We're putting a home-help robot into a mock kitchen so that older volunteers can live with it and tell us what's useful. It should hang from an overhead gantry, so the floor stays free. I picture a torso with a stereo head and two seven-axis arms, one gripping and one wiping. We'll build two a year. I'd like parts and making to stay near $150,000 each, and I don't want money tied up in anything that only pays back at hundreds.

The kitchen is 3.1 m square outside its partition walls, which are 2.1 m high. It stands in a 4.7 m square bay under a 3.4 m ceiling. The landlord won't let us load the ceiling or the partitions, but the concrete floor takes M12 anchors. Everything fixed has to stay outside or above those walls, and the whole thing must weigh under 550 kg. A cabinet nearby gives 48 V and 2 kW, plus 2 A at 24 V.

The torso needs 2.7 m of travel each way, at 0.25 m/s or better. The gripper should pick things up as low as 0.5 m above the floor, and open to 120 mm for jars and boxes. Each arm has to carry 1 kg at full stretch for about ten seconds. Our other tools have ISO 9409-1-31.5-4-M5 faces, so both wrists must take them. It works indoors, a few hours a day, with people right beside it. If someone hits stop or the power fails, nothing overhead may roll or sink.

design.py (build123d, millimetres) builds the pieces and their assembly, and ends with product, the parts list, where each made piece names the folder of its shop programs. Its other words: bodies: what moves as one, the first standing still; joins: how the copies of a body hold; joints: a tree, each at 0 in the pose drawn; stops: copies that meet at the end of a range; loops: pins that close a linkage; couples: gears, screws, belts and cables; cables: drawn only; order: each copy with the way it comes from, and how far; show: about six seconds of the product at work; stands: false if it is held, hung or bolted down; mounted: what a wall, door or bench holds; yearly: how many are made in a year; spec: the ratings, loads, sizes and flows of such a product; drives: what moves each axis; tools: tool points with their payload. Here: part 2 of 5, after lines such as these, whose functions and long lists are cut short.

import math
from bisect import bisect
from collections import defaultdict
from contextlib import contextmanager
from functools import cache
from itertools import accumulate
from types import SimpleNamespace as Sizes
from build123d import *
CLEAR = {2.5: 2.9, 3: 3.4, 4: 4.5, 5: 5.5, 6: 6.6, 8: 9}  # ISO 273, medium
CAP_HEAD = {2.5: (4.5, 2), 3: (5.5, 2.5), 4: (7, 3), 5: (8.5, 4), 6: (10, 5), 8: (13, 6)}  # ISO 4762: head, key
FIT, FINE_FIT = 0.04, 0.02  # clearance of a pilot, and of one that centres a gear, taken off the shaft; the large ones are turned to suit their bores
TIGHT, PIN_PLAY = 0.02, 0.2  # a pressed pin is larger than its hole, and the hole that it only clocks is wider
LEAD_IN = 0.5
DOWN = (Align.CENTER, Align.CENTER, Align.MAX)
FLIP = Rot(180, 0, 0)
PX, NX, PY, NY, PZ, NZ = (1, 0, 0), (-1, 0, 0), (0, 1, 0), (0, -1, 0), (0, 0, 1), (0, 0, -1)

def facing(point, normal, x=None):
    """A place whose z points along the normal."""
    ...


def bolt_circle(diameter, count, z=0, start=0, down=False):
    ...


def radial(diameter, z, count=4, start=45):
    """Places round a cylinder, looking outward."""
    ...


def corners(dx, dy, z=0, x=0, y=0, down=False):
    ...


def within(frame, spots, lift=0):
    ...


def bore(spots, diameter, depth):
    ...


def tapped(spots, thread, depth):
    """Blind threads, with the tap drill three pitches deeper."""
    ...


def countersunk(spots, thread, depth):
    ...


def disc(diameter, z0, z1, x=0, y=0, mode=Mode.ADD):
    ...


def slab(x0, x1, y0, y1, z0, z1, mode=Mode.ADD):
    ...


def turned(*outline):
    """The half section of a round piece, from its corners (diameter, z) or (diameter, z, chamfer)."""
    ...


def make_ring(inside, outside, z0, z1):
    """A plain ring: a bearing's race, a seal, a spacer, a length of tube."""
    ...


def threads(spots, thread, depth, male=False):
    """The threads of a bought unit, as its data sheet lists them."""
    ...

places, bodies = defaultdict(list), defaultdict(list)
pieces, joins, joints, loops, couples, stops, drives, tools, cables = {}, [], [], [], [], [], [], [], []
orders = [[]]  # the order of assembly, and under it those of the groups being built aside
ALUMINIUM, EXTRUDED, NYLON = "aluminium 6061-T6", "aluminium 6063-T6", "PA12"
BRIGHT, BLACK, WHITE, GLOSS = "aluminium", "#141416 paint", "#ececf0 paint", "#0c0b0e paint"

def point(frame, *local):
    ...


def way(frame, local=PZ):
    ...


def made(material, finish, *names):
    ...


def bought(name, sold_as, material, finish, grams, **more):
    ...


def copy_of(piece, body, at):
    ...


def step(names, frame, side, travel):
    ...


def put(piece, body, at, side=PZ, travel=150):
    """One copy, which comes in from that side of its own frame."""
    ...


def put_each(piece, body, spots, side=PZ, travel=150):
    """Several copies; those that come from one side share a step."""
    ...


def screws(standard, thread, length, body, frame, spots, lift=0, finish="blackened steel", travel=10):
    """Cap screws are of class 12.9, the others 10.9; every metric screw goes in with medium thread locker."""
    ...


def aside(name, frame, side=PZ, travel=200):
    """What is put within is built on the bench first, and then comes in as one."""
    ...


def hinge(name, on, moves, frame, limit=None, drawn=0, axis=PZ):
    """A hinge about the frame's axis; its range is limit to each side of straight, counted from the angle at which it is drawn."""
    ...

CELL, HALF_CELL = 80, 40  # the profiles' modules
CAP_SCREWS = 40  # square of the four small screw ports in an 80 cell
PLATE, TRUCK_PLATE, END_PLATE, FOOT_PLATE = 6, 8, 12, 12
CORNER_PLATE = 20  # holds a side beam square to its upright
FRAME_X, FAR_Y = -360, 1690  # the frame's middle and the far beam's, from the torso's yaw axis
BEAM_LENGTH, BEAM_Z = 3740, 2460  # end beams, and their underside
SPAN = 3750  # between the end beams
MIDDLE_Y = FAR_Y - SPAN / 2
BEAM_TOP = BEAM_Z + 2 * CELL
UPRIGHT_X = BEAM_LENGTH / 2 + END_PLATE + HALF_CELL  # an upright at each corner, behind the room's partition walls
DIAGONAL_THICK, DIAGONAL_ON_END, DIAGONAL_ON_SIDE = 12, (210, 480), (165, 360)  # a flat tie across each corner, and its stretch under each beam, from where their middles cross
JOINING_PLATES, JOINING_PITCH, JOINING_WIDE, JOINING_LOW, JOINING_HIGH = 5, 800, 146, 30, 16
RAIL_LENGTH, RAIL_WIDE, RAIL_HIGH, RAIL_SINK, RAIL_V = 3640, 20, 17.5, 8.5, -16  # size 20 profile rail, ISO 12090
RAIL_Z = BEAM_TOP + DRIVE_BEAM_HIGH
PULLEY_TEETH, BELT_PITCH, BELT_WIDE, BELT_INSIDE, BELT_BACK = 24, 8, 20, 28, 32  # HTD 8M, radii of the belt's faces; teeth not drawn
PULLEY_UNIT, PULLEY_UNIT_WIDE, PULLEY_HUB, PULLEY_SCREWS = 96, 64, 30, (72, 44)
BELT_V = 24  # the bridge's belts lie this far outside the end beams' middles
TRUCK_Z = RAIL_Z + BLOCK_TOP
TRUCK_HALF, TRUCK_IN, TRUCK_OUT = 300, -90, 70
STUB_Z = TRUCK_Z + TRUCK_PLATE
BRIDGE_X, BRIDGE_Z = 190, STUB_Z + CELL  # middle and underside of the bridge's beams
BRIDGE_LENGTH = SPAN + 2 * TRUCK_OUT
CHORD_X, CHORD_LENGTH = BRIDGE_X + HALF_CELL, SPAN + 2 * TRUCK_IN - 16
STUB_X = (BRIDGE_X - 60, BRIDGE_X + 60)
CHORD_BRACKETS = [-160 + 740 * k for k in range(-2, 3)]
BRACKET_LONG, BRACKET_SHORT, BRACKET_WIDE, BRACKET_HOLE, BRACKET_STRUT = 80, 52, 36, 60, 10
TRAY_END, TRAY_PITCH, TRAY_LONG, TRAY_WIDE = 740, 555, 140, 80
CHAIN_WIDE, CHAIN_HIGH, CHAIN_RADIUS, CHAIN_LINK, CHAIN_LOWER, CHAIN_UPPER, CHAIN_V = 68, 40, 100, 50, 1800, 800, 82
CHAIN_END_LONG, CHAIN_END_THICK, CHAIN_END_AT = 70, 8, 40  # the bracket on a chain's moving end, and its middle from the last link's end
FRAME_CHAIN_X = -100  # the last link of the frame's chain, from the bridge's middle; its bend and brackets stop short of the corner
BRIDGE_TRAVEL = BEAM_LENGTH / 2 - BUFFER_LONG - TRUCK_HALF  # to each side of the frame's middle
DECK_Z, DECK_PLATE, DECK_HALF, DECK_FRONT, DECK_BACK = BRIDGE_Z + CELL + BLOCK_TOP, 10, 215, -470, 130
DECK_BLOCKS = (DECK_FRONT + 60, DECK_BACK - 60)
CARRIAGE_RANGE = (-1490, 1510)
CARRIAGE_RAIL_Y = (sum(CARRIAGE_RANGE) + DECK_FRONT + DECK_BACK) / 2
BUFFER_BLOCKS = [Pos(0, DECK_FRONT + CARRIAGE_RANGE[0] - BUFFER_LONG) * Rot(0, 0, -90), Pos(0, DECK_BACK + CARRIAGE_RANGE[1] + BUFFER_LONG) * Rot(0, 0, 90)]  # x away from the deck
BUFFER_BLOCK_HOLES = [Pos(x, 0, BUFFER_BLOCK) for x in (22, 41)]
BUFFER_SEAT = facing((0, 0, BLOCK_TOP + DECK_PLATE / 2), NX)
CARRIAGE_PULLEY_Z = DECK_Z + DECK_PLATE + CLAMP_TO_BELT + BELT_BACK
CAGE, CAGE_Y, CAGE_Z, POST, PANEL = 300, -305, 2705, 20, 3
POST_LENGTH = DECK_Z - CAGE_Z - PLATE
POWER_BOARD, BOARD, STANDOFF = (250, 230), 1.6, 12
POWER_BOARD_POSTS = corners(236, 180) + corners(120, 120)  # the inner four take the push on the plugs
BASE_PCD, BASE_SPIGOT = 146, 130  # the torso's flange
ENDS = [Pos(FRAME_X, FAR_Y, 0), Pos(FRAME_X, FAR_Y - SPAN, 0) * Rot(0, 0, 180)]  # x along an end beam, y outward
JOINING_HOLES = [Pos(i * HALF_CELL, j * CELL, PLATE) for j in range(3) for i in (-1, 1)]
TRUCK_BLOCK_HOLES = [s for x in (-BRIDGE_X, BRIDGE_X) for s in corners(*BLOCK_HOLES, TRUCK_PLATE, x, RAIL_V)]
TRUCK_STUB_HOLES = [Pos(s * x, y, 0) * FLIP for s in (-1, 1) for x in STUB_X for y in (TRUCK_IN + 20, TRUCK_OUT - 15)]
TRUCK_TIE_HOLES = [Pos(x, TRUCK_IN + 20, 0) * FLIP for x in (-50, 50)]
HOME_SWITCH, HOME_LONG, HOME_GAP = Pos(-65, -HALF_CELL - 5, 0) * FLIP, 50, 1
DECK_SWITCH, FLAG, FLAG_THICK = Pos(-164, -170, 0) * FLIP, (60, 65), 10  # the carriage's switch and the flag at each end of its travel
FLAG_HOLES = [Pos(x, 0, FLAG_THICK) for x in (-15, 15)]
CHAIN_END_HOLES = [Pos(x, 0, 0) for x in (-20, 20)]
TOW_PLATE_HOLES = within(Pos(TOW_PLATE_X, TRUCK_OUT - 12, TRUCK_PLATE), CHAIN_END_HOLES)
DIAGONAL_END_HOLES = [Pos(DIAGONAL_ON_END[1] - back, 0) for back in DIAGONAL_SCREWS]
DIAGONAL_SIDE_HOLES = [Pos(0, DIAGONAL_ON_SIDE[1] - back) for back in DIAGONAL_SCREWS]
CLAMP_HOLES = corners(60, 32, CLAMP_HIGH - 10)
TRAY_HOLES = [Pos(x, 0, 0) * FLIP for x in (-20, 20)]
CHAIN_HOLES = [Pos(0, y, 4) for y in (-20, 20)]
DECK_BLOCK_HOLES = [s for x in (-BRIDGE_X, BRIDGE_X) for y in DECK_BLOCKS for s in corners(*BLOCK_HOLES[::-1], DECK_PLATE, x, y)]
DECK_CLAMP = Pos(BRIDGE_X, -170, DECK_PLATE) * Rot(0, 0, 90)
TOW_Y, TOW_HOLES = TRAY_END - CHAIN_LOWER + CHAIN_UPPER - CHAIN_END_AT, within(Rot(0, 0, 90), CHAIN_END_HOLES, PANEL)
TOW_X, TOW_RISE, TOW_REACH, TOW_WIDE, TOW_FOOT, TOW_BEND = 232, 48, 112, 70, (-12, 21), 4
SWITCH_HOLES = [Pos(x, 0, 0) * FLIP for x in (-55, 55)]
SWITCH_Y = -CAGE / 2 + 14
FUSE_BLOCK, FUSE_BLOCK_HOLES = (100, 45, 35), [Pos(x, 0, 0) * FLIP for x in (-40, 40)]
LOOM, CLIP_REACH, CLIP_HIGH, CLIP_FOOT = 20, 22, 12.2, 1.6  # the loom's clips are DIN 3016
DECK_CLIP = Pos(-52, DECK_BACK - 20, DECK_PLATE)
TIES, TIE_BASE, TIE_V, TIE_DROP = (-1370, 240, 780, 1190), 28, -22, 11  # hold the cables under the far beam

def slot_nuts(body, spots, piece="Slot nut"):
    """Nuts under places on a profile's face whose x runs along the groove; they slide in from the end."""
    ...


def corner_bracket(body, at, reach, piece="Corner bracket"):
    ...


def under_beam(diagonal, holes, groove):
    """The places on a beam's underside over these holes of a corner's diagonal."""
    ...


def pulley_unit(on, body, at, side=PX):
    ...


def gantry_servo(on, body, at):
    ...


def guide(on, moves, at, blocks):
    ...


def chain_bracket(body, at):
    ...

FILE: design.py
def cable_chain(on, moves, at, side, standard, length, through):
    """The fixed end is screwed to a bracket, and the moving end, from above, to the tow plate or the tow arm."""
    put("Cable chain", on, at, side, 300)
    screws("ISO7380", 5, 10, on, at, CHAIN_HOLES)
    put("Chain end", moves, end := at * Pos(CHAIN_LOWER - CHAIN_UPPER + CHAIN_END_AT, 0, 2 * CHAIN_RADIUS + CHAIN_HIGH + CHAIN_END_THICK), NX, 100)
    screws(standard, 5, length, moves, end, CHAIN_END_HOLES, through)


def loom_clip(body, at):
    put("Loom clip", body, at, PZ, 40)
    screws("ISO7380", 5, 10, body, at, [Pos(0, 0, CLIP_FOOT)])


def belt(piece, body, at):
    orders[-1].append({"put": [name := copy_of(piece, body, at)], "in_place": "threaded"})
    return name


BRIDGE_CENTRES = BEAM_LENGTH + 2 * END_PLATE + PULLEY_UNIT
CARRIAGE_CENTRES = BRIDGE_LENGTH + 2 * END_PLATE + PULLEY_UNIT
LAMP_X = 100
FRAME_TRAYS = [ENDS[1] * Pos(FRAME_X - FRAME_CHAIN_X + CHAIN_LOWER - CHAIN_UPPER - k * TRAY_PITCH, 0, BEAM_Z - PLATE) for k in range(5)]
BRIDGE_TRAYS = [Pos(CHORD_X, TRAY_END + k * TRAY_PITCH, STUB_Z - PLATE) * Rot(0, 0, -90) for k in range(-4, 2)]
FRAME_CHAIN = FRAME_TRAYS[0] * Pos(0, CHAIN_V, PLATE) * Rot(0, 0, 180)
BRIDGE_CHAIN = BRIDGE_TRAYS[4] * Pos(0, CHAIN_V, PLATE)
STOP_Z, INLET_Z = 1300, 2250  # a stop button on each upright, facing into the room
STOP_STATIONS = [end * facing((s * UPRIGHT_X, -HALF_CELL, STOP_Z), NY, PX) for end in ENDS for s in (-1, 1)]
INLET_BOX, STRAP_HOLES = ENDS[1] * facing((UPRIGHT_X, HALF_CELL, INLET_Z), PY, NX), [Pos(0, y, PLATE) for y in (-45, 45)]
RECEIVER, RECEIVER_HOLES = INLET_BOX * Pos(0, -350, 0), [Pos(0, y, PLATE) for y in (-75, 75)]  # the radio pendant's, under the inlet box
DIAGONALS = [end * facing((s * (UPRIGHT_X + CELL), 0, BEAM_Z - DIAGONAL_THICK * (s > 0)), (0, 0, s), (-s, 0, 0)) for end in ENDS for s in (-1, 1)]
FLAGS = [facing((20 - BRIDGE_X, DECK_SWITCH.position.Y + y, BRIDGE_Z + 20), PX, PY) for y in CARRIAGE_RANGE]
BRIDGE_PULLEYS = [facing((FRAME_X + s * BRIDGE_CENTRES / 2, y, BEAM_TOP + PULLEY_UNIT / 2), PY, (s, 0, 0)) for y in (FAR_Y + BELT_V, FAR_Y - SPAN - BELT_V) for s in (1, -1)]
CARRIAGE_PULLEYS = [facing((BRIDGE_X, MIDDLE_Y + s * CARRIAGE_CENTRES / 2, CARRIAGE_PULLEY_Z), NX, (0, s, 0)) for s in (-1, 1)]
CAGE_FLOOR = Pos(0, CAGE_Y, CAGE_Z)
CAGE_PANELS = [facing((x * CAGE / 2, CAGE_Y + y * CAGE / 2, DECK_Z - POST_LENGTH / 2), (x, y, 0), (-y, x, 0)) for x, y in ((1, 0), (-1, 0), (0, 1))]


def build_frame():
    """Uprights, beams, guides and the bridge's drive."""
    body, buffers = "frame", []
    plates = [(k - (JOINING_PLATES - 1) / 2) * JOINING_PITCH for k in range(JOINING_PLATES)]
    for end in ENDS:
        for s in (-1, 1):
            foot = end * Pos(s * UPRIGHT_X, 0, 0)
            with aside(f"upright {len(places['Upright']) + 1}", foot):
                put("Upright", body, foot * Pos(0, 0, FOOT_PLATE))
                put("Foot", body, foot, NZ)
                screws("ISO10642", 6, 25, body, foot, corners(CAP_SCREWS, CAP_SCREWS, down=True))
            slot_nuts(body, [foot * facing((-s * HALF_CELL, 0, BEAM_Z - HALF_CELL), (-s, 0, 0), PZ)])
    slot_nuts(body, [hole * Rot(0, 0, 90) for box in (*STOP_STATIONS, INLET_BOX) for hole in within(box, STRAP_HOLES, -PLATE)] + [hole * Rot(0, 0, 90) for hole in within(RECEIVER, RECEIVER_HOLES, -PLATE)])
    slot_nuts(body, [end * facing((s * UPRIGHT_X, HALF_CELL, BEAM_Z + CELL), PY, PZ) for end in ENDS for s in (-1, 1)], "Double slot nut")
    for k, end in enumerate(ENDS):
        with aside(f"end rail {k + 1}", end, PZ, 400):
            beam = put("End beam", body, end * Pos(0, 0, BEAM_Z + CELL))
            put("Drive beam", body, end * Pos(0, 0, BEAM_TOP))
            slot_nuts(body, [end * facing((x, -HALF_CELL, BEAM_Z + HALF_CELL + row * CELL), NY, PX) for x in plates for row in range(3)], "Double slot nut")
            slot_nuts(body, [end * facing((s * (UPRIGHT_X - CELL), HALF_CELL, BEAM_Z + z), PY, PX) for s in (-1, 1) for z in (HALF_CELL, 3 * HALF_CELL)])
            under = [end * Pos(x, 0, BEAM_Z) * FLIP for x in ((1 - 2 * k) * LAMP_X, UPRIGHT_X - HALF_CELL - BRACKET_HOLE, HALF_CELL + BRACKET_HOLE - UPRIGHT_X)]
            under += [at for diagonal in DIAGONALS[2 * k:2 * k + 2] for at in under_beam(diagonal, DIAGONAL_END_HOLES, way(end, PX))]
            slot_nuts(body, under + [at for tray in FRAME_TRAYS * k for at in within(tray, TRAY_HOLES, -PLATE)])
            guide(body, "bridge", end * Pos(0, RAIL_V, RAIL_Z), [(2 * k - 1) * FRAME_X + x for x in (-BRIDGE_X, BRIDGE_X)])
            for x in plates:
                at = end * facing((x, -HALF_CELL, BEAM_Z + HALF_CELL), NY, PX)
                put("Joining plate", body, at)
                holds_camera = k == 0 and x == plates[-1]
                screws("ISO7380", 8, 16, body, at, [hole for n, hole in enumerate(JOINING_HOLES) if not (holds_camera and n == 1)])
                if holds_camera:
                    put("Room camera", body, at * JOINING_HOLES[1])
                    screws("ISO7380", 8, 20, body, at, JOINING_HOLES[1:2], 4)
            for s, piece in ((1, "Right end plate"), (-1, "Left end plate")):
                at = end * facing((s * BEAM_LENGTH / 2, 0, BEAM_Z), (s, 0, 0), (0, s, 0))
                put(piece, body, at)
                screws("ISO10642", 8, 30, body, at, [Pos(0, y, END_PLATE) for y in (HALF_CELL, 3 * HALF_CELL)])
                buffers.append(put("Buffer", body, at * Pos(s * RAIL_V, TRUCK_Z + TRUCK_PLATE / 2 - BEAM_Z, 0) * FLIP, PZ, 20))
            put("Signal lamp", body, under[0], PZ, 20)
            if k == 0:
                joins.extend([tie, beam, "glue"] for tie in put_each("Cable tie", body, [end * Pos(x, TIE_V, BEAM_Z) * FLIP for x in TIES], PZ, 20))
    for s in (-1, 1):
        put("Side beam", body, Pos(FRAME_X + s * (UPRIGHT_X + CELL), MIDDLE_Y, BEAM_Z + CELL) * Rot(0, 0, 90))
    slot_nuts(body, [at for diagonal in DIAGONALS for at in under_beam(diagonal, DIAGONAL_SIDE_HOLES, way(diagonal, NY))])
    for end in ENDS:
        for s in (-1, 1):
            at = end * facing((s * (UPRIGHT_X + CELL), HALF_CELL, BEAM_Z + CELL), PY, (0, 0, -s))
            put("Corner plate", body, at)
            screws("ISO4762", 8, 30, body, at, JOINING_HOLES[2:], CORNER_PLATE - PLATE)
            screws("ISO4762", 8, 35, body, at, JOINING_HOLES[:2], CORNER_PLATE - PLATE)
            corner_bracket(body, end * facing((s * (UPRIGHT_X - HALF_CELL), 0, BEAM_Z), (-s, 0, 0), NZ), HALF_CELL)
    for diagonal in DIAGONALS:
        step([copy_of("Corner diagonal", body, diagonal)], Pos(), NZ, 100)
        screws("ISO4762", 8, 22, body, Pos(), under_beam(diagonal, DIAGONAL_END_HOLES + DIAGONAL_SIDE_HOLES, PX), DIAGONAL_THICK)
    for at in (*STOP_STATIONS, INLET_BOX):
        put("Inlet box" if at is INLET_BOX else "Stop button box", body, at)
        screws("ISO7380", 8, 16, body, at, STRAP_HOLES)
    put("Pendant receiver", body, RECEIVER)
    screws("ISO7380", 8, 16, body, RECEIVER, RECEIVER_HOLES)
    far = pulley_unit(body, "bridge shaft", BRIDGE_PULLEYS[0])
    put("Line shaft", "bridge shaft", BRIDGE_PULLEYS[0] * Pos(0, 0, -SPAN / 2 - BELT_V), NZ)
    near = pulley_unit(body, "bridge shaft", BRIDGE_PULLEYS[2], NZ)
    idlers = [pulley_unit(body, name, at) for name, at in (("far idler", BRIDGE_PULLEYS[1]), ("near idler", BRIDGE_PULLEYS[3]))]
    return buffers, (far, near), idlers, gantry_servo(body, "bridge shaft", BRIDGE_PULLEYS[0])


def build_bridge():
    """Two trucks, two beams with their chords, the chain's brackets and the carriage's drive."""
    body, plates, clamps, buffers = "bridge", [], [], []
    trucks = [Pos(-FRAME_X, 0, TRUCK_Z) * end for end in ENDS]
    gussets = [facing((s * BRIDGE_X + side * 20, y, BRIDGE_Z), PZ, (side, 0, 0)) for s in (-1, 1) for side in (-1, 1) for y in (FAR_Y - 60, FAR_Y - SPAN + 60)]
    hangers = [facing((s * (BRIDGE_X + 20), y, BRIDGE_Z), NZ, (-s, 0, 0)) for s in (-1, 1) for y in CHORD_BRACKETS]
    for k, truck in enumerate(trucks):
        with aside(f"truck {k + 1}", truck):
            plates.append(put("Truck plate", body, truck))
            clamps.append(put("Belt clamp", body, truck * Pos(0, BELT_V, 0) * FLIP))
            screws("ISO4762", 5, 22, body, truck * Pos(0, BELT_V, 0) * FLIP, CLAMP_HOLES)
            put("Home switch", body, truck * HOME_SWITCH, PZ, 30)
            if k == 1:
                put("Tow plate", body, truck * Pos(0, 0, -TRUCK_PLATE), NZ)
                screws("ISO10642", 5, 14, body, truck, TOW_PLATE_HOLES)
        screws("ISO10642", 5, 14, body, truck, TRUCK_BLOCK_HOLES)
        stubs = [truck * facing((s * x, TRUCK_IN, TRUCK_PLATE + HALF_CELL), PY, PX) for s in (-1, 1) for x in STUB_X]
        put_each("Truck stub", body, stubs, NY)
        slot_nuts(body, within(truck, [hole * Rot(0, 0, -90) for hole in TRUCK_STUB_HOLES], -TRUCK_PLATE))
        with aside(f"tie {k + 1}", truck):
            put("Truck tie", body, truck * Pos(0, TRUCK_IN + 20, TRUCK_PLATE + 20))
            slot_nuts(body, within(truck, TRUCK_TIE_HOLES, -TRUCK_PLATE))
        screws("ISO7380", 8, 20, body, truck, TRUCK_STUB_HOLES + TRUCK_TIE_HOLES)
        slot_nuts(body, [facing(point(at, HALF_CELL, 0, 0), PZ, way(truck, PY)) for at in gussets[k::2]])
        for stub in (stubs[2:], stubs[:2])[k]:
            put("Stub cap", body, stub * FLIP)
            screws("ISO7380", 6, 16, body, stub * FLIP, corners(CAP_SCREWS, CAP_SCREWS, PANEL), finish="zinc steel")
    for s in (-1, 1):
        beam = Pos(s * BRIDGE_X, MIDDLE_Y, BRIDGE_Z + HALF_CELL) * Rot(0, 0, 90)
        mine = lambda brackets: [at for at in brackets if at.position.X * s > 0]
        with aside(f"bridge beam {(3 + s) // 2}", beam, PZ, 300):
            put("Bridge beam", body, beam)
            slot_nuts(body, [facing(point(at, 0, 0, BRACKET_HOLE), way(at, PX), PY) for at in mine(gussets)] + [facing(point(at, 20, 0, 0), NZ, PY) for at in mine(hangers)])
            guide(body, "carriage", Pos(s * BRIDGE_X, CARRIAGE_RAIL_Y, BRIDGE_Z + CELL) * Rot(0, 0, 90), [y - CARRIAGE_RAIL_Y for y in DECK_BLOCKS])
            for block in within(Pos(s * BRIDGE_X, 0, BRIDGE_Z + CELL), BUFFER_BLOCKS):
                put("Buffer block", body, block)
                screws("ISO10642", 6, 60, body, block, BUFFER_BLOCK_HOLES)
                buffers.append(put("Buffer", body, block * BUFFER_SEAT, PZ, 20))
            slot_nuts(body, [at for flag in mine(FLAGS) for at in within(flag, FLAG_HOLES, -FLAG_THICK)])
            for flag in mine(FLAGS):
                put("Flag", body, flag)
                screws("ISO10642", 8, 20, body, flag, FLAG_HOLES)
        for at in mine(gussets):
            corner_bracket(body, at, HALF_CELL)
        with aside(f"chord {(3 + s) // 2}", beam, NZ):
            put("Bridge chord", body, Pos(s * CHORD_X, MIDDLE_Y, STUB_Z + 20) * Rot(0, 0, 90))
            slot_nuts(body, [facing(point(at, 0, 0, BRACKET_HOLE), way(at, PX), PY) for at in mine(hangers)])
            slot_nuts(body, [at for tray in mine(BRIDGE_TRAYS) for at in within(tray, TRAY_HOLES, -PLATE)])
        for at in mine(hangers):
            corner_bracket(body, at, 20, "Strut bracket")
    for tray in BRIDGE_TRAYS:
        chain_bracket(body, tray)
    for s in (-1, 1):
        at = facing((BRIDGE_X, MIDDLE_Y + s * BRIDGE_LENGTH / 2, BRIDGE_Z), (0, s, 0), (-s, 0, 0))
        put("Bridge end plate", body, at)
        screws("ISO10642", 8, 30, body, at, [Pos(0, y, END_PLATE) for y in (20, 60)])
    pulleys = [pulley_unit(body, name, at) for name, at in zip(("carriage shaft", "carriage idler"), CARRIAGE_PULLEYS)]
    return plates, clamps, buffers, pulleys, gantry_servo(body, "carriage shaft", CARRIAGE_PULLEYS[0])

def build_carriage():
    """The deck on its four blocks, and the cage of electronics under it."""
    body, deck = "carriage", Pos(0, 0, DECK_Z)
    with aside("deck", deck):
        plate = put("Deck", body, deck)
        put("Home switch", body, deck * DECK_SWITCH, PZ, 30)
    screws("ISO10642", 5, 16, body, deck, DECK_BLOCK_HOLES)
    clamp = put("Belt clamp", body, deck * DECK_CLAMP)
    screws("ISO4762", 5, 22, body, deck * DECK_CLAMP, CLAMP_HOLES)
    put("Tow arm", body, tow := deck * Pos(TOW_X, TOW_Y, DECK_PLATE))
    screws("ISO7380", 5, 10, body, tow, TOW_HOLES)
    loom_clip(body, deck * DECK_CLIP)
    with aside("cage", CAGE_FLOOR, NZ, 400):
        put("Cage floor", body, CAGE_FLOOR)
        put_each("Cage post", body, within(CAGE_FLOOR, corners(CAGE - POST, CAGE - POST, PLATE + POST_LENGTH / 2)))
        screws("ISO10642", 6, 16, body, CAGE_FLOOR, corners(CAGE - POST, CAGE - POST, down=True), finish="zinc steel")
        put_each("Standoff", body, within(CAGE_FLOOR, POWER_BOARD_POSTS, PLATE), PZ, 20)
        put("Power board", body, board := CAGE_FLOOR * Pos(0, 0, PLATE + STANDOFF), PZ, 300)
        screws("ISO4762", 3, 8, body, board, POWER_BOARD_POSTS, BOARD)
        put("Network switch", body, switch := CAGE_FLOOR * Pos(0, SWITCH_Y, PLATE), NY)
        screws("ISO7380", 4, 12, body, switch, SWITCH_HOLES, PLATE)
        for panel, piece, outside in zip(CAGE_PANELS, ("Computer", "Safety unit", "Converter"), (0, 0, 1)):
            box = panel * (Pos(0, 0, PANEL) if outside else Rot(0, 180, 0))
            with aside(f"{piece.lower()} panel", panel):
                put("Cage panel", body, panel)
                if outside:
                    put("Fuse block", body, fuses := panel * Rot(0, 180, 0))
                    screws("ISO10642", 3, 8, body, fuses, FUSE_BLOCK_HOLES, PANEL)
                put(piece, body, box)
                screws("ISO7380", 4, 8, body, box, corners(120, 130, down=True), PANEL)
            screws("ISO7380", 4, 12, body, panel, corners(CAGE - POST, POST_LENGTH - 60 - 20 * outside, PANEL))
    screws("ISO4762", 6, 20, body, deck, corners(CAGE - POST, CAGE - POST, DECK_PLATE, y=CAGE_Y))
    return plate, clamp


def build_gantry():
    frame_buffers, drivers, idlers, bridge_servo = build_frame()
    trucks, clamps, bridge_buffers, pulleys, carriage_servo = build_bridge()
    deck, clamp = build_carriage()
    for tray in FRAME_TRAYS:
        chain_bracket("frame", tray)
    cable_chain("frame", "bridge", FRAME_CHAIN, NY, "ISO10642", 14, TRUCK_PLATE)
    cable_chain("bridge", "carriage", BRIDGE_CHAIN, PY, "ISO7380", 10, PANEL)
    belts = [belt("Bridge belt", "frame", at * Pos(-BRIDGE_CENTRES / 2, 0, 0)) for at in BRIDGE_PULLEYS[::2]]
    belts.append(belt("Carriage belt", "bridge", CARRIAGE_PULLEYS[0] * Pos(-CARRIAGE_CENTRES / 2, 0, 0)))
    travel = [FRAME_X - BRIDGE_TRAVEL, FRAME_X + BRIDGE_TRAVEL]
    joints.append({"name": "bridge", "type": "slide", "on": "frame", "moves": "bridge", "at": [0, FAR_Y + RAIL_V, TRUCK_Z], "axis": PX, "range": travel})
    joints.append({"name": "carriage", "type": "slide", "on": "bridge", "moves": "carriage", "at": [BRIDGE_X, 0, DECK_Z], "axis": PY, "range": CARRIAGE_RANGE})
    stops.extend({"joint": "bridge", "at": at, "between": [trucks[0], buffer]} for at, buffer in zip(travel, frame_buffers[1::-1]))
    stops.extend({"joint": "carriage", "at": at, "between": [deck, buffer]} for at, buffer in zip(CARRIAGE_RANGE, bridge_buffers))
    for name, on, at in (("bridge shaft", "frame", BRIDGE_PULLEYS[0]), ("far idler", "frame", BRIDGE_PULLEYS[1]), ("near idler", "frame", BRIDGE_PULLEYS[3]),
                         ("carriage shaft", "bridge", CARRIAGE_PULLEYS[0]), ("carriage idler", "bridge", CARRIAGE_PULLEYS[1])):
        hinge(name, on, name, at)
    feed = 360 / (PULLEY_TEETH * BELT_PITCH)  # degrees of a pulley for a millimetre of belt
    couples.extend([
        {"follows": "bridge shaft", "drive": "bridge", "ratio": feed, "between": [drivers[0], clamps[0]], "belt": belts[0]},
        {"follows": "far idler", "drive": "bridge shaft", "between": [idlers[0], drivers[0]], "belt": belts[0]},
        {"follows": "near idler", "drive": "bridge shaft", "between": [idlers[1], drivers[1]], "belt": belts[1]},
        {"follows": "carriage shaft", "drive": "carriage", "ratio": -feed, "between": [pulleys[0], clamp], "belt": belts[2]},
        {"follows": "carriage idler", "drive": "carriage shaft", "between": pulleys[::-1], "belt": belts[2]},
    ])
    for name, servo in (("bridge", bridge_servo), ("carriage", carriage_servo)):  # 12 N m, 26 at peak, on a pitch radius of 30.6
        drives.append({"joint": name, "by": servo, "rated": 390, "peak": 800, "speed": 300, "brake": True})


# ---------------------------------------------------------------- Torso: sizes

T2_Z, UPPER_LINK, MIDDLE_LINK = 2573, 410, 366
T2_ANGLE, T3_ANGLE, T4_ANGLE = 56, -72, 12  # about +y, each from the link before, T2 from hanging straight down
T1_RANGE, T2_RANGE, T3_RANGE, T4_RANGE, T5_RANGE = 170, 95, 150, 120, 170
JOINT_GAP, ELBOW_GAP, YAW_GAP = 3, 7, 14  # between two housings; T3 and T1 show more of their output plates
LINK_RING, SPIGOT, TUBE_WALL, RADIAL_AT = 18, 19, 4, 10
RIM_SLOPE, COVER_WALL, COVER_SCREW_Y = 14, 2.5, 37  # the covers sit on a slanted cut through barrel and tube
RATIO, RIM_SCREWS, BOSS_SCREWS = 160, 16, 8  # the gear sets' own bolt circles; the friction under them carries the peak torque

# One drive in two sizes. z runs from the housing's mating face toward its cover; the output looks the other way.
# Rated is the motor's torque through a gear of 75% efficiency, or the gear's average if that is less
LARGE = Sizes(
    name="Large", barrel=130, tube=124, length=(UPPER_LINK - LINK_RING) / 2, tip=165, egg=86, crown=8, cover_screw=108, shoulder=32, socket=21, mouth=((115, 70),), flank=(84, 51), sump=132,
    recess=114, seat=11, bearing=(60, 90, 13), races=(72, 77), lip=82, shim=75, seal=(68, 80), bolt=5, pcd=100, case_screw=65, case_pin=50, floor_screw=35,
    gear=32, spline=110, spline_z=38, spline_wide=14, teeth=81.3, boss=52, boss_bore=26, boss_pcd=40, boss_bolt=8, boss_high=8, hub_seat=-12, hub_screw=35,
    stator=85, stack=23, winding=5.5, air=63, rotor=51, rated=275, average=281, peak=484, motor_nm=2.3, motor_amps=6,
    grams=Sizes(outer=172, inner=128, spline=445, flex=178, wave=215, stator=410, rotor=140, seal=5),
)
SMALL = Sizes(
    name="Small", barrel=110, tube=104, length=(MIDDLE_LINK - LINK_RING) / 2, tip=131, egg=58, crown=15, cover_screw=72, shoulder=26, socket=39, mouth=((95, 92), (88, 104)), flank=(48, 47), sump=92,
    recess=90, seat=10, bearing=(40, 65, 10), races=(50, 54), lip=59, shim=50, seal=(47, 58), bolt=4, pcd=75, case_screw=55, case_pin=45, floor_screw=30,
    gear=25, spline=85, spline_z=35, spline_wide=10, teeth=63.5, boss=40, boss_bore=20, boss_pcd=30, boss_bolt=6, boss_high=7, hub_seat=-10, hub_screw=30,
    stator=70, stack=18, winding=5, air=51, rotor=40, rated=140, average=140, peak=229, motor_nm=1.25, motor_amps=5.5,
    grams=Sizes(outer=85, inner=65, spline=210, flex=84, wave=100, stator=270, rotor=90, seal=3),
)
ROTOR_BEARING, ROTOR_RACES, ROTOR_BORE = (25, 37, 7), (28.8, 29.2), 16  # 6805
TUBE_BEARING, TUBE_RACES = (15, 21, 4), (16.8, 17.2)  # 6702, which centres the cable tube's free end in the rotor
SEAT_OVER, WAVE_BORE, WAVE_HUB, WAVE_FLAT, BRAKE_FLAT = 0.01, 20, 30, 9.2, 11.7  # the seats are k5; the hubs are driven by flats this far from the axis
CABLE_TUBE, CABLE_TUBE_BORE, SLEEVE_BORE = TUBE_BEARING[0], 13, 12
CLAMP_GAP, SHIM, NIP = 0.3, 0.3, 0.03  # the bearing case bears on the outer ring alone, and a shim picked to the ring's width nips the inner one
CASE_PIN, DRIVEN_PIN, HUB_PIN, TUBE_PIN = 4, (4, 12), (3, 20), (6, 10)
LIP_SQUEEZE, SEAL_OVER = 0.8, 0.2  # on the diameter
BRAKE_D, BRAKE_HIGH, BRAKE_PCD, SHIELD, SPACER = 58, 12, 50, 1, 12
ENCODER_HIGH, ENCODER_GAP, MOTOR_ENCODER, OUTPUT_ENCODER = 5, 0.4, 40, 26
KEY_WAY, KEY_HOLE = Rot(0, 0, 150), 6  # the output ring's set screw looks this way, in the yaw base through a hole
JOINT_BOARD, JOINT_BOARD_BORE, LEAD_HOLE, LEAD_ANGLE = 84, 16, 5.5, -30
PLUG_IN, PLUG_OUT, BUS_IN, BUS_OUT, PLUG_HIGH = (36, 14), (-24, 0), (38, -2), (-22, -12), 2.8  # mouths of a joint board's sockets: XT30 for 48 V, JST GH for the bus
MOTOR_PLUG, BRAKE_PLUG = (6, -32), (20, 29)  # and under it: MR30 and JST PH
BASE_FLANGE, BASE_FLANGE_THICK, BASE_Z = 164, 10, T2_Z + LARGE.length + YAW_GAP
BASE_HIGH = DECK_Z - BASE_Z
WAIST_RING = 12
SUMP_Z, POCKET_CORNER = 20, 10  # the pockets inside a housing

for s in (LARGE, SMALL):
    s.bearing_z = s.seat - s.bearing[2]
    s.hub_z = s.bearing_z + 3
    s.flex_z = s.seat + 4
    s.case_z = s.spline_z + s.spline_wide
    s.pilot_z = s.case_z + 5
    s.stack_z = s.case_z + 4 + s.winding
    s.shield_z = s.stack_z + s.stack + s.winding + 1
    s.brake_z = s.shield_z + 5
    s.front_bearing_z, s.rear_bearing_z = s.case_z - 4, s.shield_z - 4
    s.encoder_z = s.brake_z + BRAKE_HIGH + SHIELD
    s.motor_ring_z, s.output_ring_z = s.encoder_z + ENCODER_GAP, s.encoder_z + ENCODER_HIGH + 2 * ENCODER_GAP
    s.board_z = s.encoder_z + SPACER
    s.lead_r = s.stator / 2 - 3
    s.well = s.boss_pcd + CAP_HEAD[s.boss_bolt][0] + 2
    s.flats = ((s.spline_z - 6, s.case_z - 7, WAVE_FLAT), (s.brake_z, s.motor_ring_z + ENCODER_HIGH, BRAKE_FLAT))


def ease(t):
    return t * t * (3 - 2 * t)


def bolts(s, z, down=False):
    return bolt_circle(s.pcd, RIM_SCREWS, z, 180 / RIM_SCREWS, down)


def boss_bolts(s, z, down=False):
    return bolt_circle(s.boss_pcd, BOSS_SCREWS, z, 0, down)


def case_pin(s, z, hand=1):
    """Clocks all that the rim's screws pass through; hand is -1 as seen from an output."""
    return bolt_circle(s.pcd, 1, z, 45 * hand)


def hub_pin(s, z):
    """Clocks flexspline and output plate to the hub."""
    return bolt_circle(s.boss - 6, 1, z, 22.5)


def tube_screw_holes(diameter, z):
    return radial(diameter, z, 8, 22.5)


def tube_pin_holes(diameter, z):
    """Drilled through tube and spigot together; the pins take the weight in shear, and hold without the screws."""
    return radial(diameter, z, 4, 0)


def shield_bolts(s, z):
    return bolt_circle(s.stator + 8, 4, z)


def board_bolts(z):
    return bolt_circle(BRAKE_PCD, 3, z)


def brake_bolts(z):
    """Between the board's, so that the brake goes on holding while a board is changed."""
    return bolt_circle(BRAKE_PCD, 3, z, 60)


def lead_hole(s):
    return Rot(0, 0, LEAD_ANGLE) * Pos(s.lead_r, 0, s.brake_z)


def tube_end(s):
    """The housing's open end, looking outward."""
    return facing((s.length, 0, s.tube / 2), PX, PZ)


def rim(s):
    """The slanted face on which the cover sits."""
    return Plane(Pos(s.tip, 0, s.tube) * Rot(0, -RIM_SLOPE, 0) * Pos(-s.tip / math.cos(math.radians(RIM_SLOPE)), 0, 0))


def rim_z(s, x):
    return s.tube - (s.tip - x) * math.tan(math.radians(RIM_SLOPE))


def cover_screws(s, lift=0):
    return [Pos(s.cover_screw, y, rim_z(s, s.cover_screw)) * Rot(0, -RIM_SLOPE, 0) * Pos(0, 0, lift) for y in (-COVER_SCREW_Y, COVER_SCREW_Y)]


# ---------------------------------------------------------------- Torso: housings and covers


def housing_section(s, x):
    """Half width, lower and upper corner radius at x: a square at the barrel that eases into the tube's circle."""
    t, round_end = ease(max(x, 0) / s.length), s.tube / 2 - 0.25
    return s.barrel / 2 + (s.tube - s.barrel) / 2 * t, 3 + (round_end - 3) * t, s.shoulder + (round_end - s.shoulder) * t


def housing_face(s, x):
    half, low, high = housing_section(s, x)
    with BuildSketch() as section:
        Rectangle(2 * half, s.tube, align=(Align.CENTER, Align.MIN))
        fillet(section.vertices().group_by(Axis.Y)[0], low)
        fillet(section.vertices().group_by(Axis.Y)[-1], high)
    return Plane.YZ.offset(x) * section.face()


@cache
def housing_blank(s_name):
    """The outer body, before the rim is cut."""
    s = LARGE if s_name == LARGE.name else SMALL
    half = split(housing_face(s, 0), Plane.XZ, Keep.BOTTOM, mode=Mode.PRIVATE)
    with BuildPart() as blank:
        loft([housing_face(s, s.length * k / 8) for k in range(9)])
        revolve(half.face(), Axis.Z, 180)
    return blank.part


def rim_outline(s, count=40):
    """Points round the teardrop in which the rim's plane cuts the body, each with the matching point of the cover's flat crown."""

    def inside(x, y):
        half, _, radius = housing_section(s, x)
        across = math.hypot(x, y) if x < 0 else abs(y)
        return x < s.tip and math.hypot(max(across - half + radius, 0), max(rim_z(s, x) - s.tube + radius, 0)) < radius

    pairs, crown = [], s.barrel / 2 - 10
    for k in range(count):
        cos, sin = math.cos(2 * math.pi * k / count), math.sin(2 * math.pi * k / count)
        x, y, near, far = cos * (s.tip if cos > 0 else s.barrel / 2), sin * s.barrel / 2, 0.5, 1.5
        for _ in range(24):
            scale_to = (near + far) / 2
            near, far = (scale_to, far) if inside(x * scale_to, y * scale_to) else (near, scale_to)
        pairs.append((Vector(x * near, y * near, rim_z(s, x * near)), Vector(cos * (s.egg if cos > 0 else crown), sin * crown, s.tube + s.crown)))
    return pairs


def opening(s):
    """The teardrop pocket under the cover, through which the drive and the cables go in."""
    radius, tail = s.barrel / 2 - TUBE_WALL, COVER_SCREW_Y - 6
    half = [(0, radius), s.flank, (s.cover_screw - 6, tail), (s.tip - 40, tail - 1), (s.tip - 8, 9)]
    with BuildSketch() as pocket:
        Circle(radius)
        Polygon(*[(x, -y) for x, y in half], *half[::-1], align=None)
        fillet(pocket.vertices().filter_by(lambda v: v.X > s.flank[0] - 1), POCKET_CORNER)
    return pocket.sketch


def floor_outline(s):
    """Round the drive, from the spline's pilot to the mating face: the floor, its lip over the bearing, and the recess."""
    return [(s.spline, s.pilot_z, LEAD_IN), (s.spline, s.spline_z), (s.teeth + 4, s.spline_z), (s.teeth + 4, s.seat + 2), (s.lip, s.seat + 2), (s.lip, s.seat), (s.recess, s.seat), (s.recess, 0, LEAD_IN)]


def sump(s):
    """A deeper pocket beside the drive, which opens into the tube."""
    half = [(0, s.flank[1] - 2), (s.flank[0] - 2, s.flank[1] - 2), (s.cover_screw - 8, COVER_SCREW_Y - 8), (s.sump, COVER_SCREW_Y - 14)]
    with BuildSketch() as pocket:
        Polygon(*[(x, -y) for x, y in half], *half[::-1], align=None)
        Circle(s.spline / 2 + TUBE_WALL, mode=Mode.SUBTRACT)
        offset(amount=-POCKET_CORNER)
        offset(amount=POCKET_CORNER)
    return pocket.sketch


# Seats of the loom's clips: on the neck's flank, on the upper link's ring, and on the barrel of T3
FLANK_CLIP = facing((LARGE.length / 2, -housing_section(LARGE, LARGE.length / 2)[0], 50), NY, NX) * Rot(0, -1.3, 0)
RING_CLIP = Rot(0, 0, 112.5) * facing((LARGE.tube / 2, 0, 0), PX, PY)
BARREL_CLIP = Rot(0, 0, 135) * facing((LARGE.barrel / 2, 0, 34), PX, NZ)


def make_housing(s):
    """One end of a torso link. The same piece holds a drive, or is screwed to the output of one."""
    end, inside = Plane(tube_end(s)), s.tube - 2 * TUBE_WALL
    with BuildPart() as housing:
        add(housing_blank(s.name))
        split(bisect_by=rim(s), keep=Keep.BOTTOM)
        extrude(Plane.XY.offset(s.pilot_z) * opening(s), s.tube, dir=PZ, mode=Mode.SUBTRACT)
        extrude(Plane.XY.offset(SUMP_Z) * sump(s), s.pilot_z - SUMP_Z + 1, dir=PZ, mode=Mode.SUBTRACT)
        revolve(turned((0, 0), (0, s.pilot_z), (s.spline + 2 * LEAD_IN, s.pilot_z), (s.spline, s.pilot_z - LEAD_IN), *floor_outline(s)[1:-1], (s.recess, LEAD_IN), (s.recess + 2 * LEAD_IN, 0)), Axis.Z, mode=Mode.SUBTRACT)
        bore(bolts(s, s.spline_z), CLEAR[s.bolt], s.spline_z)
        bore([end.location], inside, s.socket)
        for diameter, deep in s.mouth:
            bore([end.location], diameter, deep)
        bore(case_pin(s, s.spline_z), CASE_PIN, s.spline_z)
        with Locations(end.location):
            Cone(inside / 2, inside / 2 + LEAD_IN, LEAD_IN, align=DOWN, mode=Mode.SUBTRACT)
        countersunk(within(end.location, tube_screw_holes(s.tube, -RADIAL_AT)), 5, TUBE_WALL + 2)
        bore(within(end.location, tube_pin_holes(s.tube, -RADIAL_AT)), TUBE_PIN[0], TUBE_WALL + 2)
        tapped(cover_screws(s), 3, 7)
        if s is LARGE:
            tapped([FLANK_CLIP, BARREL_CLIP], 5, 10)
    return housing.part


def closed_curve(points):
    return Wire([Edge.make_spline(points, periodic=True, parameters=list(range(len(points) + 1)))])


def dome(pairs):
    """A loft from a rim up to a flat crown: rounded over the barrel, an almost straight facet toward the tail."""
    sections = []
    for t in (0, 0.25, 0.5, 0.75, 0.9, 1):
        points = []
        for k, (low, high) in enumerate(pairs):
            tail = max(math.cos(2 * math.pi * k / len(pairs)), 0) ** 2
            inward = (1 - tail) * (0.25 * t * t + 0.75 * t ** 6) + tail * t ** 1.3
            points.append(Vector(low.X + (high.X - low.X) * inward, low.Y + (high.Y - low.Y) * inward, low.Z + (high.Z - low.Z) * t))
        sections.append(closed_curve(points))
    return Solid.make_loft(sections)


COVER_SEAT = 2.5  # nylon under the cover's screws
COVER_LAND = 1  # an upright edge under the dome, where its tail would run out to nothing


def make_cover(s):
    """The white teardrop."""
    outer, inner, thinner = rim_outline(s), [], 1 - 2 * COVER_WALL / s.barrel
    for low, high in outer:
        x, y = low.X * (1 - 26 / s.tip if low.X > 0 else thinner), low.Y * thinner
        inner.append((Vector(x, y, rim_z(s, x) - 0.5), Vector(high.X * (0.94 if high.X > 0 else thinner), high.Y * thinner, high.Z - COVER_WALL)))
    with BuildPart() as room:
        add(dome(inner))
        bore(cover_screws(s, 30), 11, 35)
    with BuildPart() as cover:
        add(dome([(low + Vector(0, 0, COVER_LAND), high) for low, high in outer]))
        extrude(cover.faces().filter_by(GeomType.PLANE).sort_by(Axis.Z)[0], COVER_LAND, dir=NZ)
        add(room.part, mode=Mode.SUBTRACT)
        bore(cover_screws(s, 20), CLEAR[3], 21)
        bore(cover_screws(s, 30 + COVER_SEAT), 6.2, 30)
    return cover.part


def spigot_d(s):
    return s.tube - 2 * TUBE_WALL - FIT


def make_link_ring(s):
    """Joins two housings tube to tube, and shows between them as a band."""
    inside, half = s.tube - 21, LINK_RING / 2
    with BuildPart() as ring:
        revolve(turned((inside, -half - SPIGOT), (spigot_d(s), -half - SPIGOT, 1), (spigot_d(s), -half), (s.tube, -half, 0.8), (s.tube, half, 0.8),
                       (spigot_d(s), half), (spigot_d(s), half + SPIGOT, 1), (inside, half + SPIGOT)), Axis.Z)
        for z in (-1, 1):
            bore(tube_screw_holes(s.tube, z * (half + RADIAL_AT)), 5, 14)
            bore(tube_pin_holes(s.tube, z * (half + RADIAL_AT)), TUBE_PIN[0], 14)
        if s is LARGE:
            bore([RING_CLIP], 5, 14)
    return ring.part


def make_yaw_base():
    """Hangs under the deck and holds the drive of T1."""
    s, inside = LARGE, LARGE.barrel - 2 * TUBE_WALL
    with BuildPart() as base:
        revolve(turned((s.barrel, 0, 1), (s.barrel, BASE_HIGH - BASE_FLANGE_THICK), (BASE_FLANGE, BASE_HIGH - BASE_FLANGE_THICK, 1), (BASE_FLANGE, BASE_HIGH, 1), (BASE_SPIGOT, BASE_HIGH),
                       (BASE_SPIGOT, BASE_HIGH + 4, 1), (inside, BASE_HIGH + 4), (inside, s.pilot_z), *floor_outline(s)), Axis.Z)
        bore(bolts(s, s.spline_z), CLEAR[s.bolt], s.spline_z)
        bore(case_pin(s, s.spline_z), CASE_PIN, s.spline_z)
        bore(bolt_circle(BASE_PCD, 8, BASE_HIGH, 22.5), 8, BASE_FLANGE_THICK)
        bore(within(KEY_WAY, radial(s.barrel, s.output_ring_z + ENCODER_HIGH / 2, 1, 0)), KEY_HOLE, TUBE_WALL + 2)
    return base.part


def make_waist_case():
    """Plugs into the lower link's tube and holds the drive of T5."""
    s, top = SMALL, SMALL.pilot_z
    with BuildPart() as case:
        revolve(turned((s.tube, 0, 0.8), (s.tube, WAIST_RING, 0.8), (spigot_d(s), WAIST_RING), (spigot_d(s), top, 1), *floor_outline(s)), Axis.Z)
        bore(bolts(s, s.spline_z), CLEAR[s.bolt], s.spline_z)
        bore(case_pin(s, s.spline_z), CASE_PIN, s.spline_z)
        tapped(tube_screw_holes(spigot_d(s), WAIST_RING + RADIAL_AT), 5, 8)
        bore(tube_pin_holes(spigot_d(s), WAIST_RING + RADIAL_AT), TUBE_PIN[0], TUBE_PIN[1] - TUBE_WALL + 1)
    return case.part


# ---------------------------------------------------------------- Torso: the drives' pieces


def make_bearing_case(s):
    """Clamps the crossed roller bearing's outer ring against the housing's lip, and holds the seal."""
    face, top, outside = s.bearing_z - 3, s.seat - CLAMP_GAP, s.recess - FIT
    with BuildPart() as case:
        revolve(turned((s.seal[1], face, 0.3), (s.recess - 1, face), (s.recess - 1, 1), (outside, 1), (outside, top, LEAD_IN),
                       (s.bearing[1], top, LEAD_IN), (s.bearing[1], s.bearing_z), (s.seal[1], s.bearing_z)), Axis.Z)
        countersunk(bolts(s, face, down=True), s.bolt, s.seat - face)
        bore(case_pin(s, top), CASE_PIN + PIN_PLAY, 7)
    return case.part


def make_hub(s):
    """Carries the flexspline and the cable tube in the bearing's inner ring."""
    low, seat, shoulder, pilot = s.hub_z, s.bearing[0] - 0.01, s.seat + SHIM - NIP, s.boss_bore - FINE_FIT
    with BuildPart() as hub:
        revolve(turned((CABLE_TUBE_BORE, low), (seat, low, LEAD_IN), (seat, shoulder), (s.seal[0], shoulder), (s.seal[0], s.flex_z - 1), (s.boss, s.flex_z - 1), (s.boss, s.flex_z),
                       (pilot, s.flex_z), (pilot, s.flex_z + 3, LEAD_IN), (CABLE_TUBE, s.flex_z + 3, LEAD_IN), (CABLE_TUBE, low + 3), (CABLE_TUBE_BORE, low + 3)), Axis.Z)
        bore(boss_bolts(s, s.flex_z), CLEAR[s.boss_bolt], s.flex_z - low)
        bore(hub_pin(s, s.flex_z), HUB_PIN[0], s.flex_z - low)
    return hub.part


def plate_top(s, outside):
    """An output plate from its rim inward: the boss that clamps the bearing's inner ring, and the cables' hole."""
    top, seat = s.bearing_z - 4, s.bearing[0] - 0.01
    return [(outside, top, LEAD_IN), (s.seal[0], top), (s.seal[0], s.bearing_z, 0.3), (seat, s.bearing_z), (seat, s.hub_z, LEAD_IN), (CABLE_TUBE_BORE + 1, s.hub_z), (CABLE_TUBE_BORE + 1, s.hub_seat, LEAD_IN)]


def hub_holes(s):
    bore(boss_bolts(s, s.hub_seat, down=True), CLEAR[s.boss_bolt], 20)
    bore(hub_pin(s, s.hub_z), HUB_PIN[0] + PIN_PLAY, 6)


def make_output_plate(s, driven, gap):
    """Between a drive of size s and a driven housing of either size."""
    face, top, outside = -gap - driven.seat, s.bearing_z - 4, driven.recess - FIT
    with BuildPart() as plate:
        revolve(turned((outside, face, LEAD_IN), *plate_top(s, outside), (s.well, s.hub_seat), (s.well, face)), Axis.Z)
        hub_holes(s)
        bore(bolts(driven, face, down=True), driven.bolt, top - face)
        bore(case_pin(driven, top, -1), DRIVEN_PIN[0] + PIN_PLAY, top - face)
    return plate.part


def make_yaw_plate():
    """T1's output plate, which plugs into the neck's tube."""
    s, inside = LARGE, LARGE.tube - 21
    with BuildPart() as plate:
        revolve(turned((inside, -YAW_GAP - SPIGOT), (spigot_d(s), -YAW_GAP - SPIGOT, 1), (spigot_d(s), -YAW_GAP), (s.tube, -YAW_GAP, 0.8), *plate_top(s, s.tube), (inside, s.hub_seat)), Axis.Z)
        hub_holes(s)
        bore(tube_screw_holes(s.tube, -YAW_GAP - RADIAL_AT), 5, 14)
        bore(tube_pin_holes(s.tube, -YAW_GAP - RADIAL_AT), TUBE_PIN[0], 14)
    return plate.part


def make_motor_case(s):
    """Clamps the circular spline, and holds the stator and the rotor's front bearing."""
    z, low, outside, bearing, room = s.case_z, s.front_bearing_z, s.spline - FINE_FIT, ROTOR_BEARING[1], s.stator - 2.5
    with BuildPart() as case:
        revolve(turned((bearing - 3, low - 2), (bearing + 6, low - 2, LEAD_IN), (bearing + 6, z), (outside, z, LEAD_IN), (outside, s.shield_z, LEAD_IN), (s.stator + 0.05, s.shield_z, LEAD_IN),
                       (s.stator + 0.05, s.stack_z), (room, s.stack_z), (room, z + 3), (bearing, z + 3, 0.3), (bearing, low), (bearing - 3, low)), Axis.Z)
        tapped(bolts(s, z, down=True), s.bolt, s.bolt + 5)
        tapped(shield_bolts(s, s.shield_z), 3, 7)
        bore([case_pin(s, z)[0] * FLIP], CASE_PIN + PIN_PLAY, 6)
    return case.part


def make_end_shield(s):
    """Closes the motor, holds the rear bearing and carries the brake."""
    z, bearing, pilot, low = s.shield_z, ROTOR_BEARING[1] + 0.02, s.stator + 0.05 - FINE_FIT, s.rear_bearing_z
    with BuildPart() as shield:
        revolve(turned((bearing, low, 0.3), (bearing + 6, low), (bearing + 6, z - 0.8), (pilot, z - 0.8, 0.3), (pilot, z), (s.spline - 1, z), (s.spline - 1, s.brake_z, LEAD_IN),
                       (bearing - 3, s.brake_z), (bearing - 3, low + ROTOR_BEARING[2]), (bearing, low + ROTOR_BEARING[2])), Axis.Z)
        countersunk(shield_bolts(s, s.brake_z), 3, 6)
        bore(brake_bolts(s.brake_z) + board_bolts(s.brake_z), 3, 6)
        bore([lead_hole(s)], LEAD_HOLE, 6)
    return shield.part


def make_rotor_shaft(s):
    """Hollow; from the front: wave generator, bearing, magnet ring, bearing, brake disc and encoder ring, and in that end the cable tube's bearing."""
    nose, seat, tail, collar, drum, inner = WAVE_BORE + TIGHT, ROTOR_BEARING[0] + SEAT_OVER, ROTOR_BEARING[0] - FIT, 28.5, s.rotor - FIT, TUBE_BEARING[1] - SEAT_OVER
    low, high, ((start, front, _), (rear, end, _)) = s.stack_z - 1, s.stack_z + s.stack + 1, s.flats
    with BuildPart() as shaft:
        revolve(turned((ROTOR_BORE, start), (nose, start, LEAD_IN), (nose, front), (seat, front, LEAD_IN), (seat, s.case_z + 3), (collar, s.case_z + 3), (collar, low - 1.5), (s.rotor + 4, low - 1.5), (s.rotor + 4, low),
                       (drum, low), (drum, high, LEAD_IN), (collar, high), (collar, s.rear_bearing_z), (seat, s.rear_bearing_z), (seat, rear - 1.5), (tail, rear - 0.5), (tail, end, 0.3),
                       (inner + 0.2, end, 0.3), (inner + 0.2, s.encoder_z + 1), (inner, s.encoder_z), (inner, s.encoder_z - TUBE_BEARING[2]), (ROTOR_BORE + 3, s.encoder_z - TUBE_BEARING[2]),
                       (ROTOR_BORE, s.encoder_z - TUBE_BEARING[2] - 1.5)), Axis.Z)
        if s is LARGE:
            bore(bolt_circle((collar + s.rotor) / 2, 6, high), 7, high - low + 1.5)
        for z0, z1, flat in s.flats:
            slab(-ROTOR_BEARING[0], FIT / 2 - flat, -8, 8, z0, z1, Mode.SUBTRACT)
    return shaft.part


def make_cable_tube(s):
    """Turns with the output: it shields the cables from the rotor and carries the output's encoder ring. Pressed into the hub up to its shoulder."""
    low, step, top = s.hub_z + 3, s.flex_z + 3, s.board_z - 1
    with BuildPart() as tube:
        disc(CABLE_TUBE + TIGHT, low, step)
        disc(CABLE_TUBE - SEAT_OVER, step, top)
        disc(CABLE_TUBE_BORE, low, top, mode=Mode.SUBTRACT)
        chamfer([edge for edge in tube.edges().filter_by(GeomType.CIRCLE) if edge.radius > 7 and abs(edge.arc_center.Z - step) > 1], 0.3)
    return tube.part


def make_cable_sleeve(s):
    """Lines the cable tube, and keeps the cables off the edges of the output plate and the board."""
    return make_ring(SLEEVE_BORE, CABLE_TUBE_BORE - FIT, s.hub_seat, s.board_z + BOARD)


def make_lead_sleeve():
    """Keeps the motor's leads off the edges of their hole."""
    return make_ring(LEAD_HOLE - 1, LEAD_HOLE - FIT, -5.8, 1)


def make_magnetic_shield():
    with BuildPart() as shield:
        disc(BRAKE_D, 0, SHIELD)
        bore([Pos(0, 0, SHIELD)], ROTOR_BEARING[0] + 2, SHIELD)
        bore(brake_bolts(SHIELD) + board_bolts(SHIELD), CLEAR[3], SHIELD)
    return shield.part


def make_joint_board():
    with BuildPart() as board:
        disc(JOINT_BOARD, 0, BOARD)
        bore([Pos(0, 0, BOARD)], JOINT_BOARD_BORE, BOARD)
        bore(board_bolts(BOARD), 3.2, BOARD)
    return board.part


def make_roller_outer_ring(s):
    return make_ring(s.races[1], s.bearing[1], s.bearing_z, s.seat)


def make_roller_inner_ring(s):
    return make_ring(s.bearing[0], s.races[1] - 0.1, s.bearing_z, s.seat)


def make_shim(s):
    return make_ring(s.bearing[0] + 0.1, s.shim, s.seat - NIP, s.seat - NIP + SHIM)


def make_lip_seal(s):
    with BuildPart() as seal:
        z = s.bearing_z - 0.4
        outside, lip = s.seal[1] + SEAL_OVER, s.seal[0] - LIP_SQUEEZE
        revolve(turned((outside, z - 2.5), (outside, z), (s.seal[0] + 3, z), (lip, z - 1.6), (s.seal[0] + 1, z - 2.5)), Axis.Z)
    return seal.part


def make_circular_spline(s):
    with BuildPart() as spline:
        revolve(turned((s.teeth + 0.2, s.spline_z), (s.spline - FINE_FIT, s.spline_z, LEAD_IN), (s.spline - FINE_FIT, s.case_z, LEAD_IN), (s.teeth + 0.2, s.case_z)), Axis.Z)
        bore(bolts(s, s.case_z), CLEAR[s.bolt], s.spline_wide)
        bore(case_pin(s, s.case_z), CASE_PIN + PIN_PLAY, s.spline_wide)
    return spline.part


def make_flexspline(s):
    z, top, cup = s.flex_z, s.case_z - 0.5, s.teeth - 1.2
    with BuildPart() as flex:
        revolve(turned((s.boss_bore, z), (s.boss, z), (s.boss, z + 0.5), (cup, z + 0.5, 3), (cup, s.spline_z - 1), (s.teeth, s.spline_z), (s.teeth, top), (cup - 2, top),
                       (cup - 2, z + 1.5, 2.5), (s.boss, z + 1.5), (s.boss, z + s.boss_high + 2), (s.boss_bore, z + s.boss_high + 2)), Axis.Z)
        bore(boss_bolts(s, z, down=True), s.boss_bolt, s.boss_high + 2)
        bore([hub_pin(s, z)[0] * FLIP], HUB_PIN[0] + PIN_PLAY, 6)
    return flex.part


def wave_screw(s, diameter):
    """Bears on the shaft's flat, and takes the gear's thrust."""
    return radial(diameter, s.spline_z - 3, 1, 180)


def make_wave_generator(s):
    top, outside, (start, front, flat) = s.case_z - 1, s.teeth - 3.3, s.flats[0]
    with BuildPart() as wave:
        revolve(turned((WAVE_BORE, start), (WAVE_HUB, start), (WAVE_HUB, s.spline_z), (outside, s.spline_z, LEAD_IN), (outside, top), (outside - 4, top), (outside - 4, top - 3),
                       (outside - 10, top - 3), (outside - 10, top), (46, top), (46, front), (WAVE_BORE, front)), Axis.Z)
        slab(-12, -flat, -5, 5, start, front)
        bore(wave_screw(s, WAVE_HUB), 3, WAVE_HUB / 2)
    return wave.part


def make_stator(s):
    low, high = s.stack_z, s.stack_z + s.stack
    with BuildPart() as stator:
        revolve(turned((s.air, low), (s.air + 2.6, low), (s.air + 2.6, low - s.winding, 1), (s.stator - 4.4, low - s.winding, 1), (s.stator - 4.4, low), (s.stator, low), (s.stator, high),
                       (s.stator - 4.4, high), (s.stator - 4.4, high + s.winding, 1), (s.air + 2.6, high + s.winding, 1), (s.air + 2.6, high), (s.air, high)), Axis.Z)
        with Locations(*bolt_circle(s.stator - 10, 18, high + s.winding)):
            Box(12, 1, s.winding - 1, align=DOWN, mode=Mode.SUBTRACT)
    return stator.part


def make_magnet_ring(s):
    return make_ring(s.rotor, s.air - 1.2, s.stack_z - 1, s.stack_z + s.stack + 1)


def make_brake():
    """Coil, springs, armature and pressure plate of a ring brake."""
    with BuildPart() as brake:
        revolve(turned((32, 0), (BRAKE_D, 0), (BRAKE_D, BRAKE_HIGH, LEAD_IN), (32, BRAKE_HIGH), (32, 4.1), (45, 4.1), (45, 1.9), (32, 1.9)), Axis.Z)
        bore(brake_bolts(BRAKE_HIGH) + board_bolts(BRAKE_HIGH), CLEAR[3], BRAKE_HIGH)
    return brake.part


def make_brake_disc():
    """Floats on the shaft's flat, between the brake's plates."""
    with BuildPart() as rotor:
        revolve(turned((ROTOR_BEARING[0], 0.5), (31, 0.5), (31, 2), (44, 2), (44, 4), (31, 4), (31, 10), (ROTOR_BEARING[0], 10)), Axis.Z)
        slab(-14, -BRAKE_FLAT, -5, 5, 0.5, 10)
    return rotor.part


def ring_screw(diameter):
    return radial(diameter, ENCODER_HIGH / 2, 1, 0)

def make_encoder_ring(inside, outside):
    """Held by a set screw, so that it comes off when the brake or the motor is changed."""
    with BuildPart() as ring:
        add(make_ring(inside, outside, 0, ENCODER_HIGH))
        bore(ring_screw(outside), 3, outside / 2)
    return ring.part


def make_encoder_reader():
    """Looks down on both rings, with its six pins soldered into the board above it."""
    beside = OUTPUT_ENCODER / 2 + ENCODER_GAP
    with BuildPart() as reader:
        slab(-5, 5, beside, MOTOR_ENCODER / 2 + 1, ENCODER_HIGH + 2 * ENCODER_GAP - SPACER, 0)
        slab(-5, 5, JOINT_BOARD_BORE / 2 + 1, beside, 2 * ENCODER_HIGH + 3 * ENCODER_GAP - SPACER, 0)
    return reader.part


for s in (LARGE, SMALL):
    made(ALUMINIUM, BLACK, f"{s.name} housing", f"{s.name} link ring")
    made("aluminium 7075-T6", BLACK, f"{s.name} output plate", f"{s.name} bearing case")
    made(ALUMINIUM, BRIGHT, f"{s.name} motor case", f"{s.name} end shield")
    made("stainless steel 304", "bright steel", f"{s.name} cable tube")
    made("aluminium 7075-T6", BRIGHT, f"{s.name} hub")
    made("alloy steel 42CrMo4", "bright steel", f"{s.name} rotor shaft")
    made(NYLON, WHITE, f"{s.name} cover")
    rollers = "crossed roller bearing {} x {} x {}, split outer ring".format(*s.bearing)
    gear = f"strain wave reducer, high-torque cup component set {s.gear}, {RATIO} to 1, {s.average} N m on average, {s.peak} at peak, wave generator bored {WAVE_BORE} with a flat and a set screw"
    motor = f"frameless torque motor {s.stator} x {s.stack}, bore {s.rotor}, {s.motor_nm} N m at {s.motor_amps} A, 48 V"
    bought(f"{s.name} roller outer ring", rollers, "bearing steel", "ground steel", s.grams.outer)
    bought(f"{s.name} roller inner ring", rollers, "bearing steel", "ground steel", s.grams.inner)
    bought(f"{s.name} shim", f"shim ring {s.bearing[0]} x {s.shim} x {SHIM}, steel, DIN 988", "spring steel", "bright steel", round(0.00185 * (s.shim ** 2 - s.bearing[0] ** 2), 1))
    bought(f"{s.name} lip seal", "rotary lip seal {} x {} x 2.5, NBR".format(*s.seal), "rubber NBR", "black rubber", s.grams.seal)
    bought(f"{s.name} circular spline", gear, "cast iron", "grey steel", s.grams.spline)
    bought(f"{s.name} flexspline", gear, "alloy steel", "bright steel", s.grams.flex, threads=threads(boss_bolts(s, s.flex_z, down=True), s.boss_bolt, s.boss_high + 2))
    bought(f"{s.name} wave generator", gear, "bearing steel", "bright steel", s.grams.wave, threads=threads(wave_screw(s, WAVE_HUB), 3, WAVE_HUB / 2 - WAVE_FLAT))
    bought(f"{s.name} stator", motor, "laminated silicon steel and copper", "copper", s.grams.stator)
    bought(f"{s.name} magnet ring", motor, "steel ring with neodymium magnets", "nickel", s.grams.rotor)
    bought(f"{s.name} cable sleeve", f"nylon tube {CABLE_TUBE_BORE} x {SLEEVE_BORE}, cut to length", "PA6", "white plastic", 2)
made(ALUMINIUM, BLACK, "Yaw base", "Waist case")
made("aluminium 7075-T6", BLACK, "Yaw plate", "Elbow output plate")
made("steel DC01", "zinc steel", "Magnetic shield")
made("FR4", "green plastic", "Joint board")
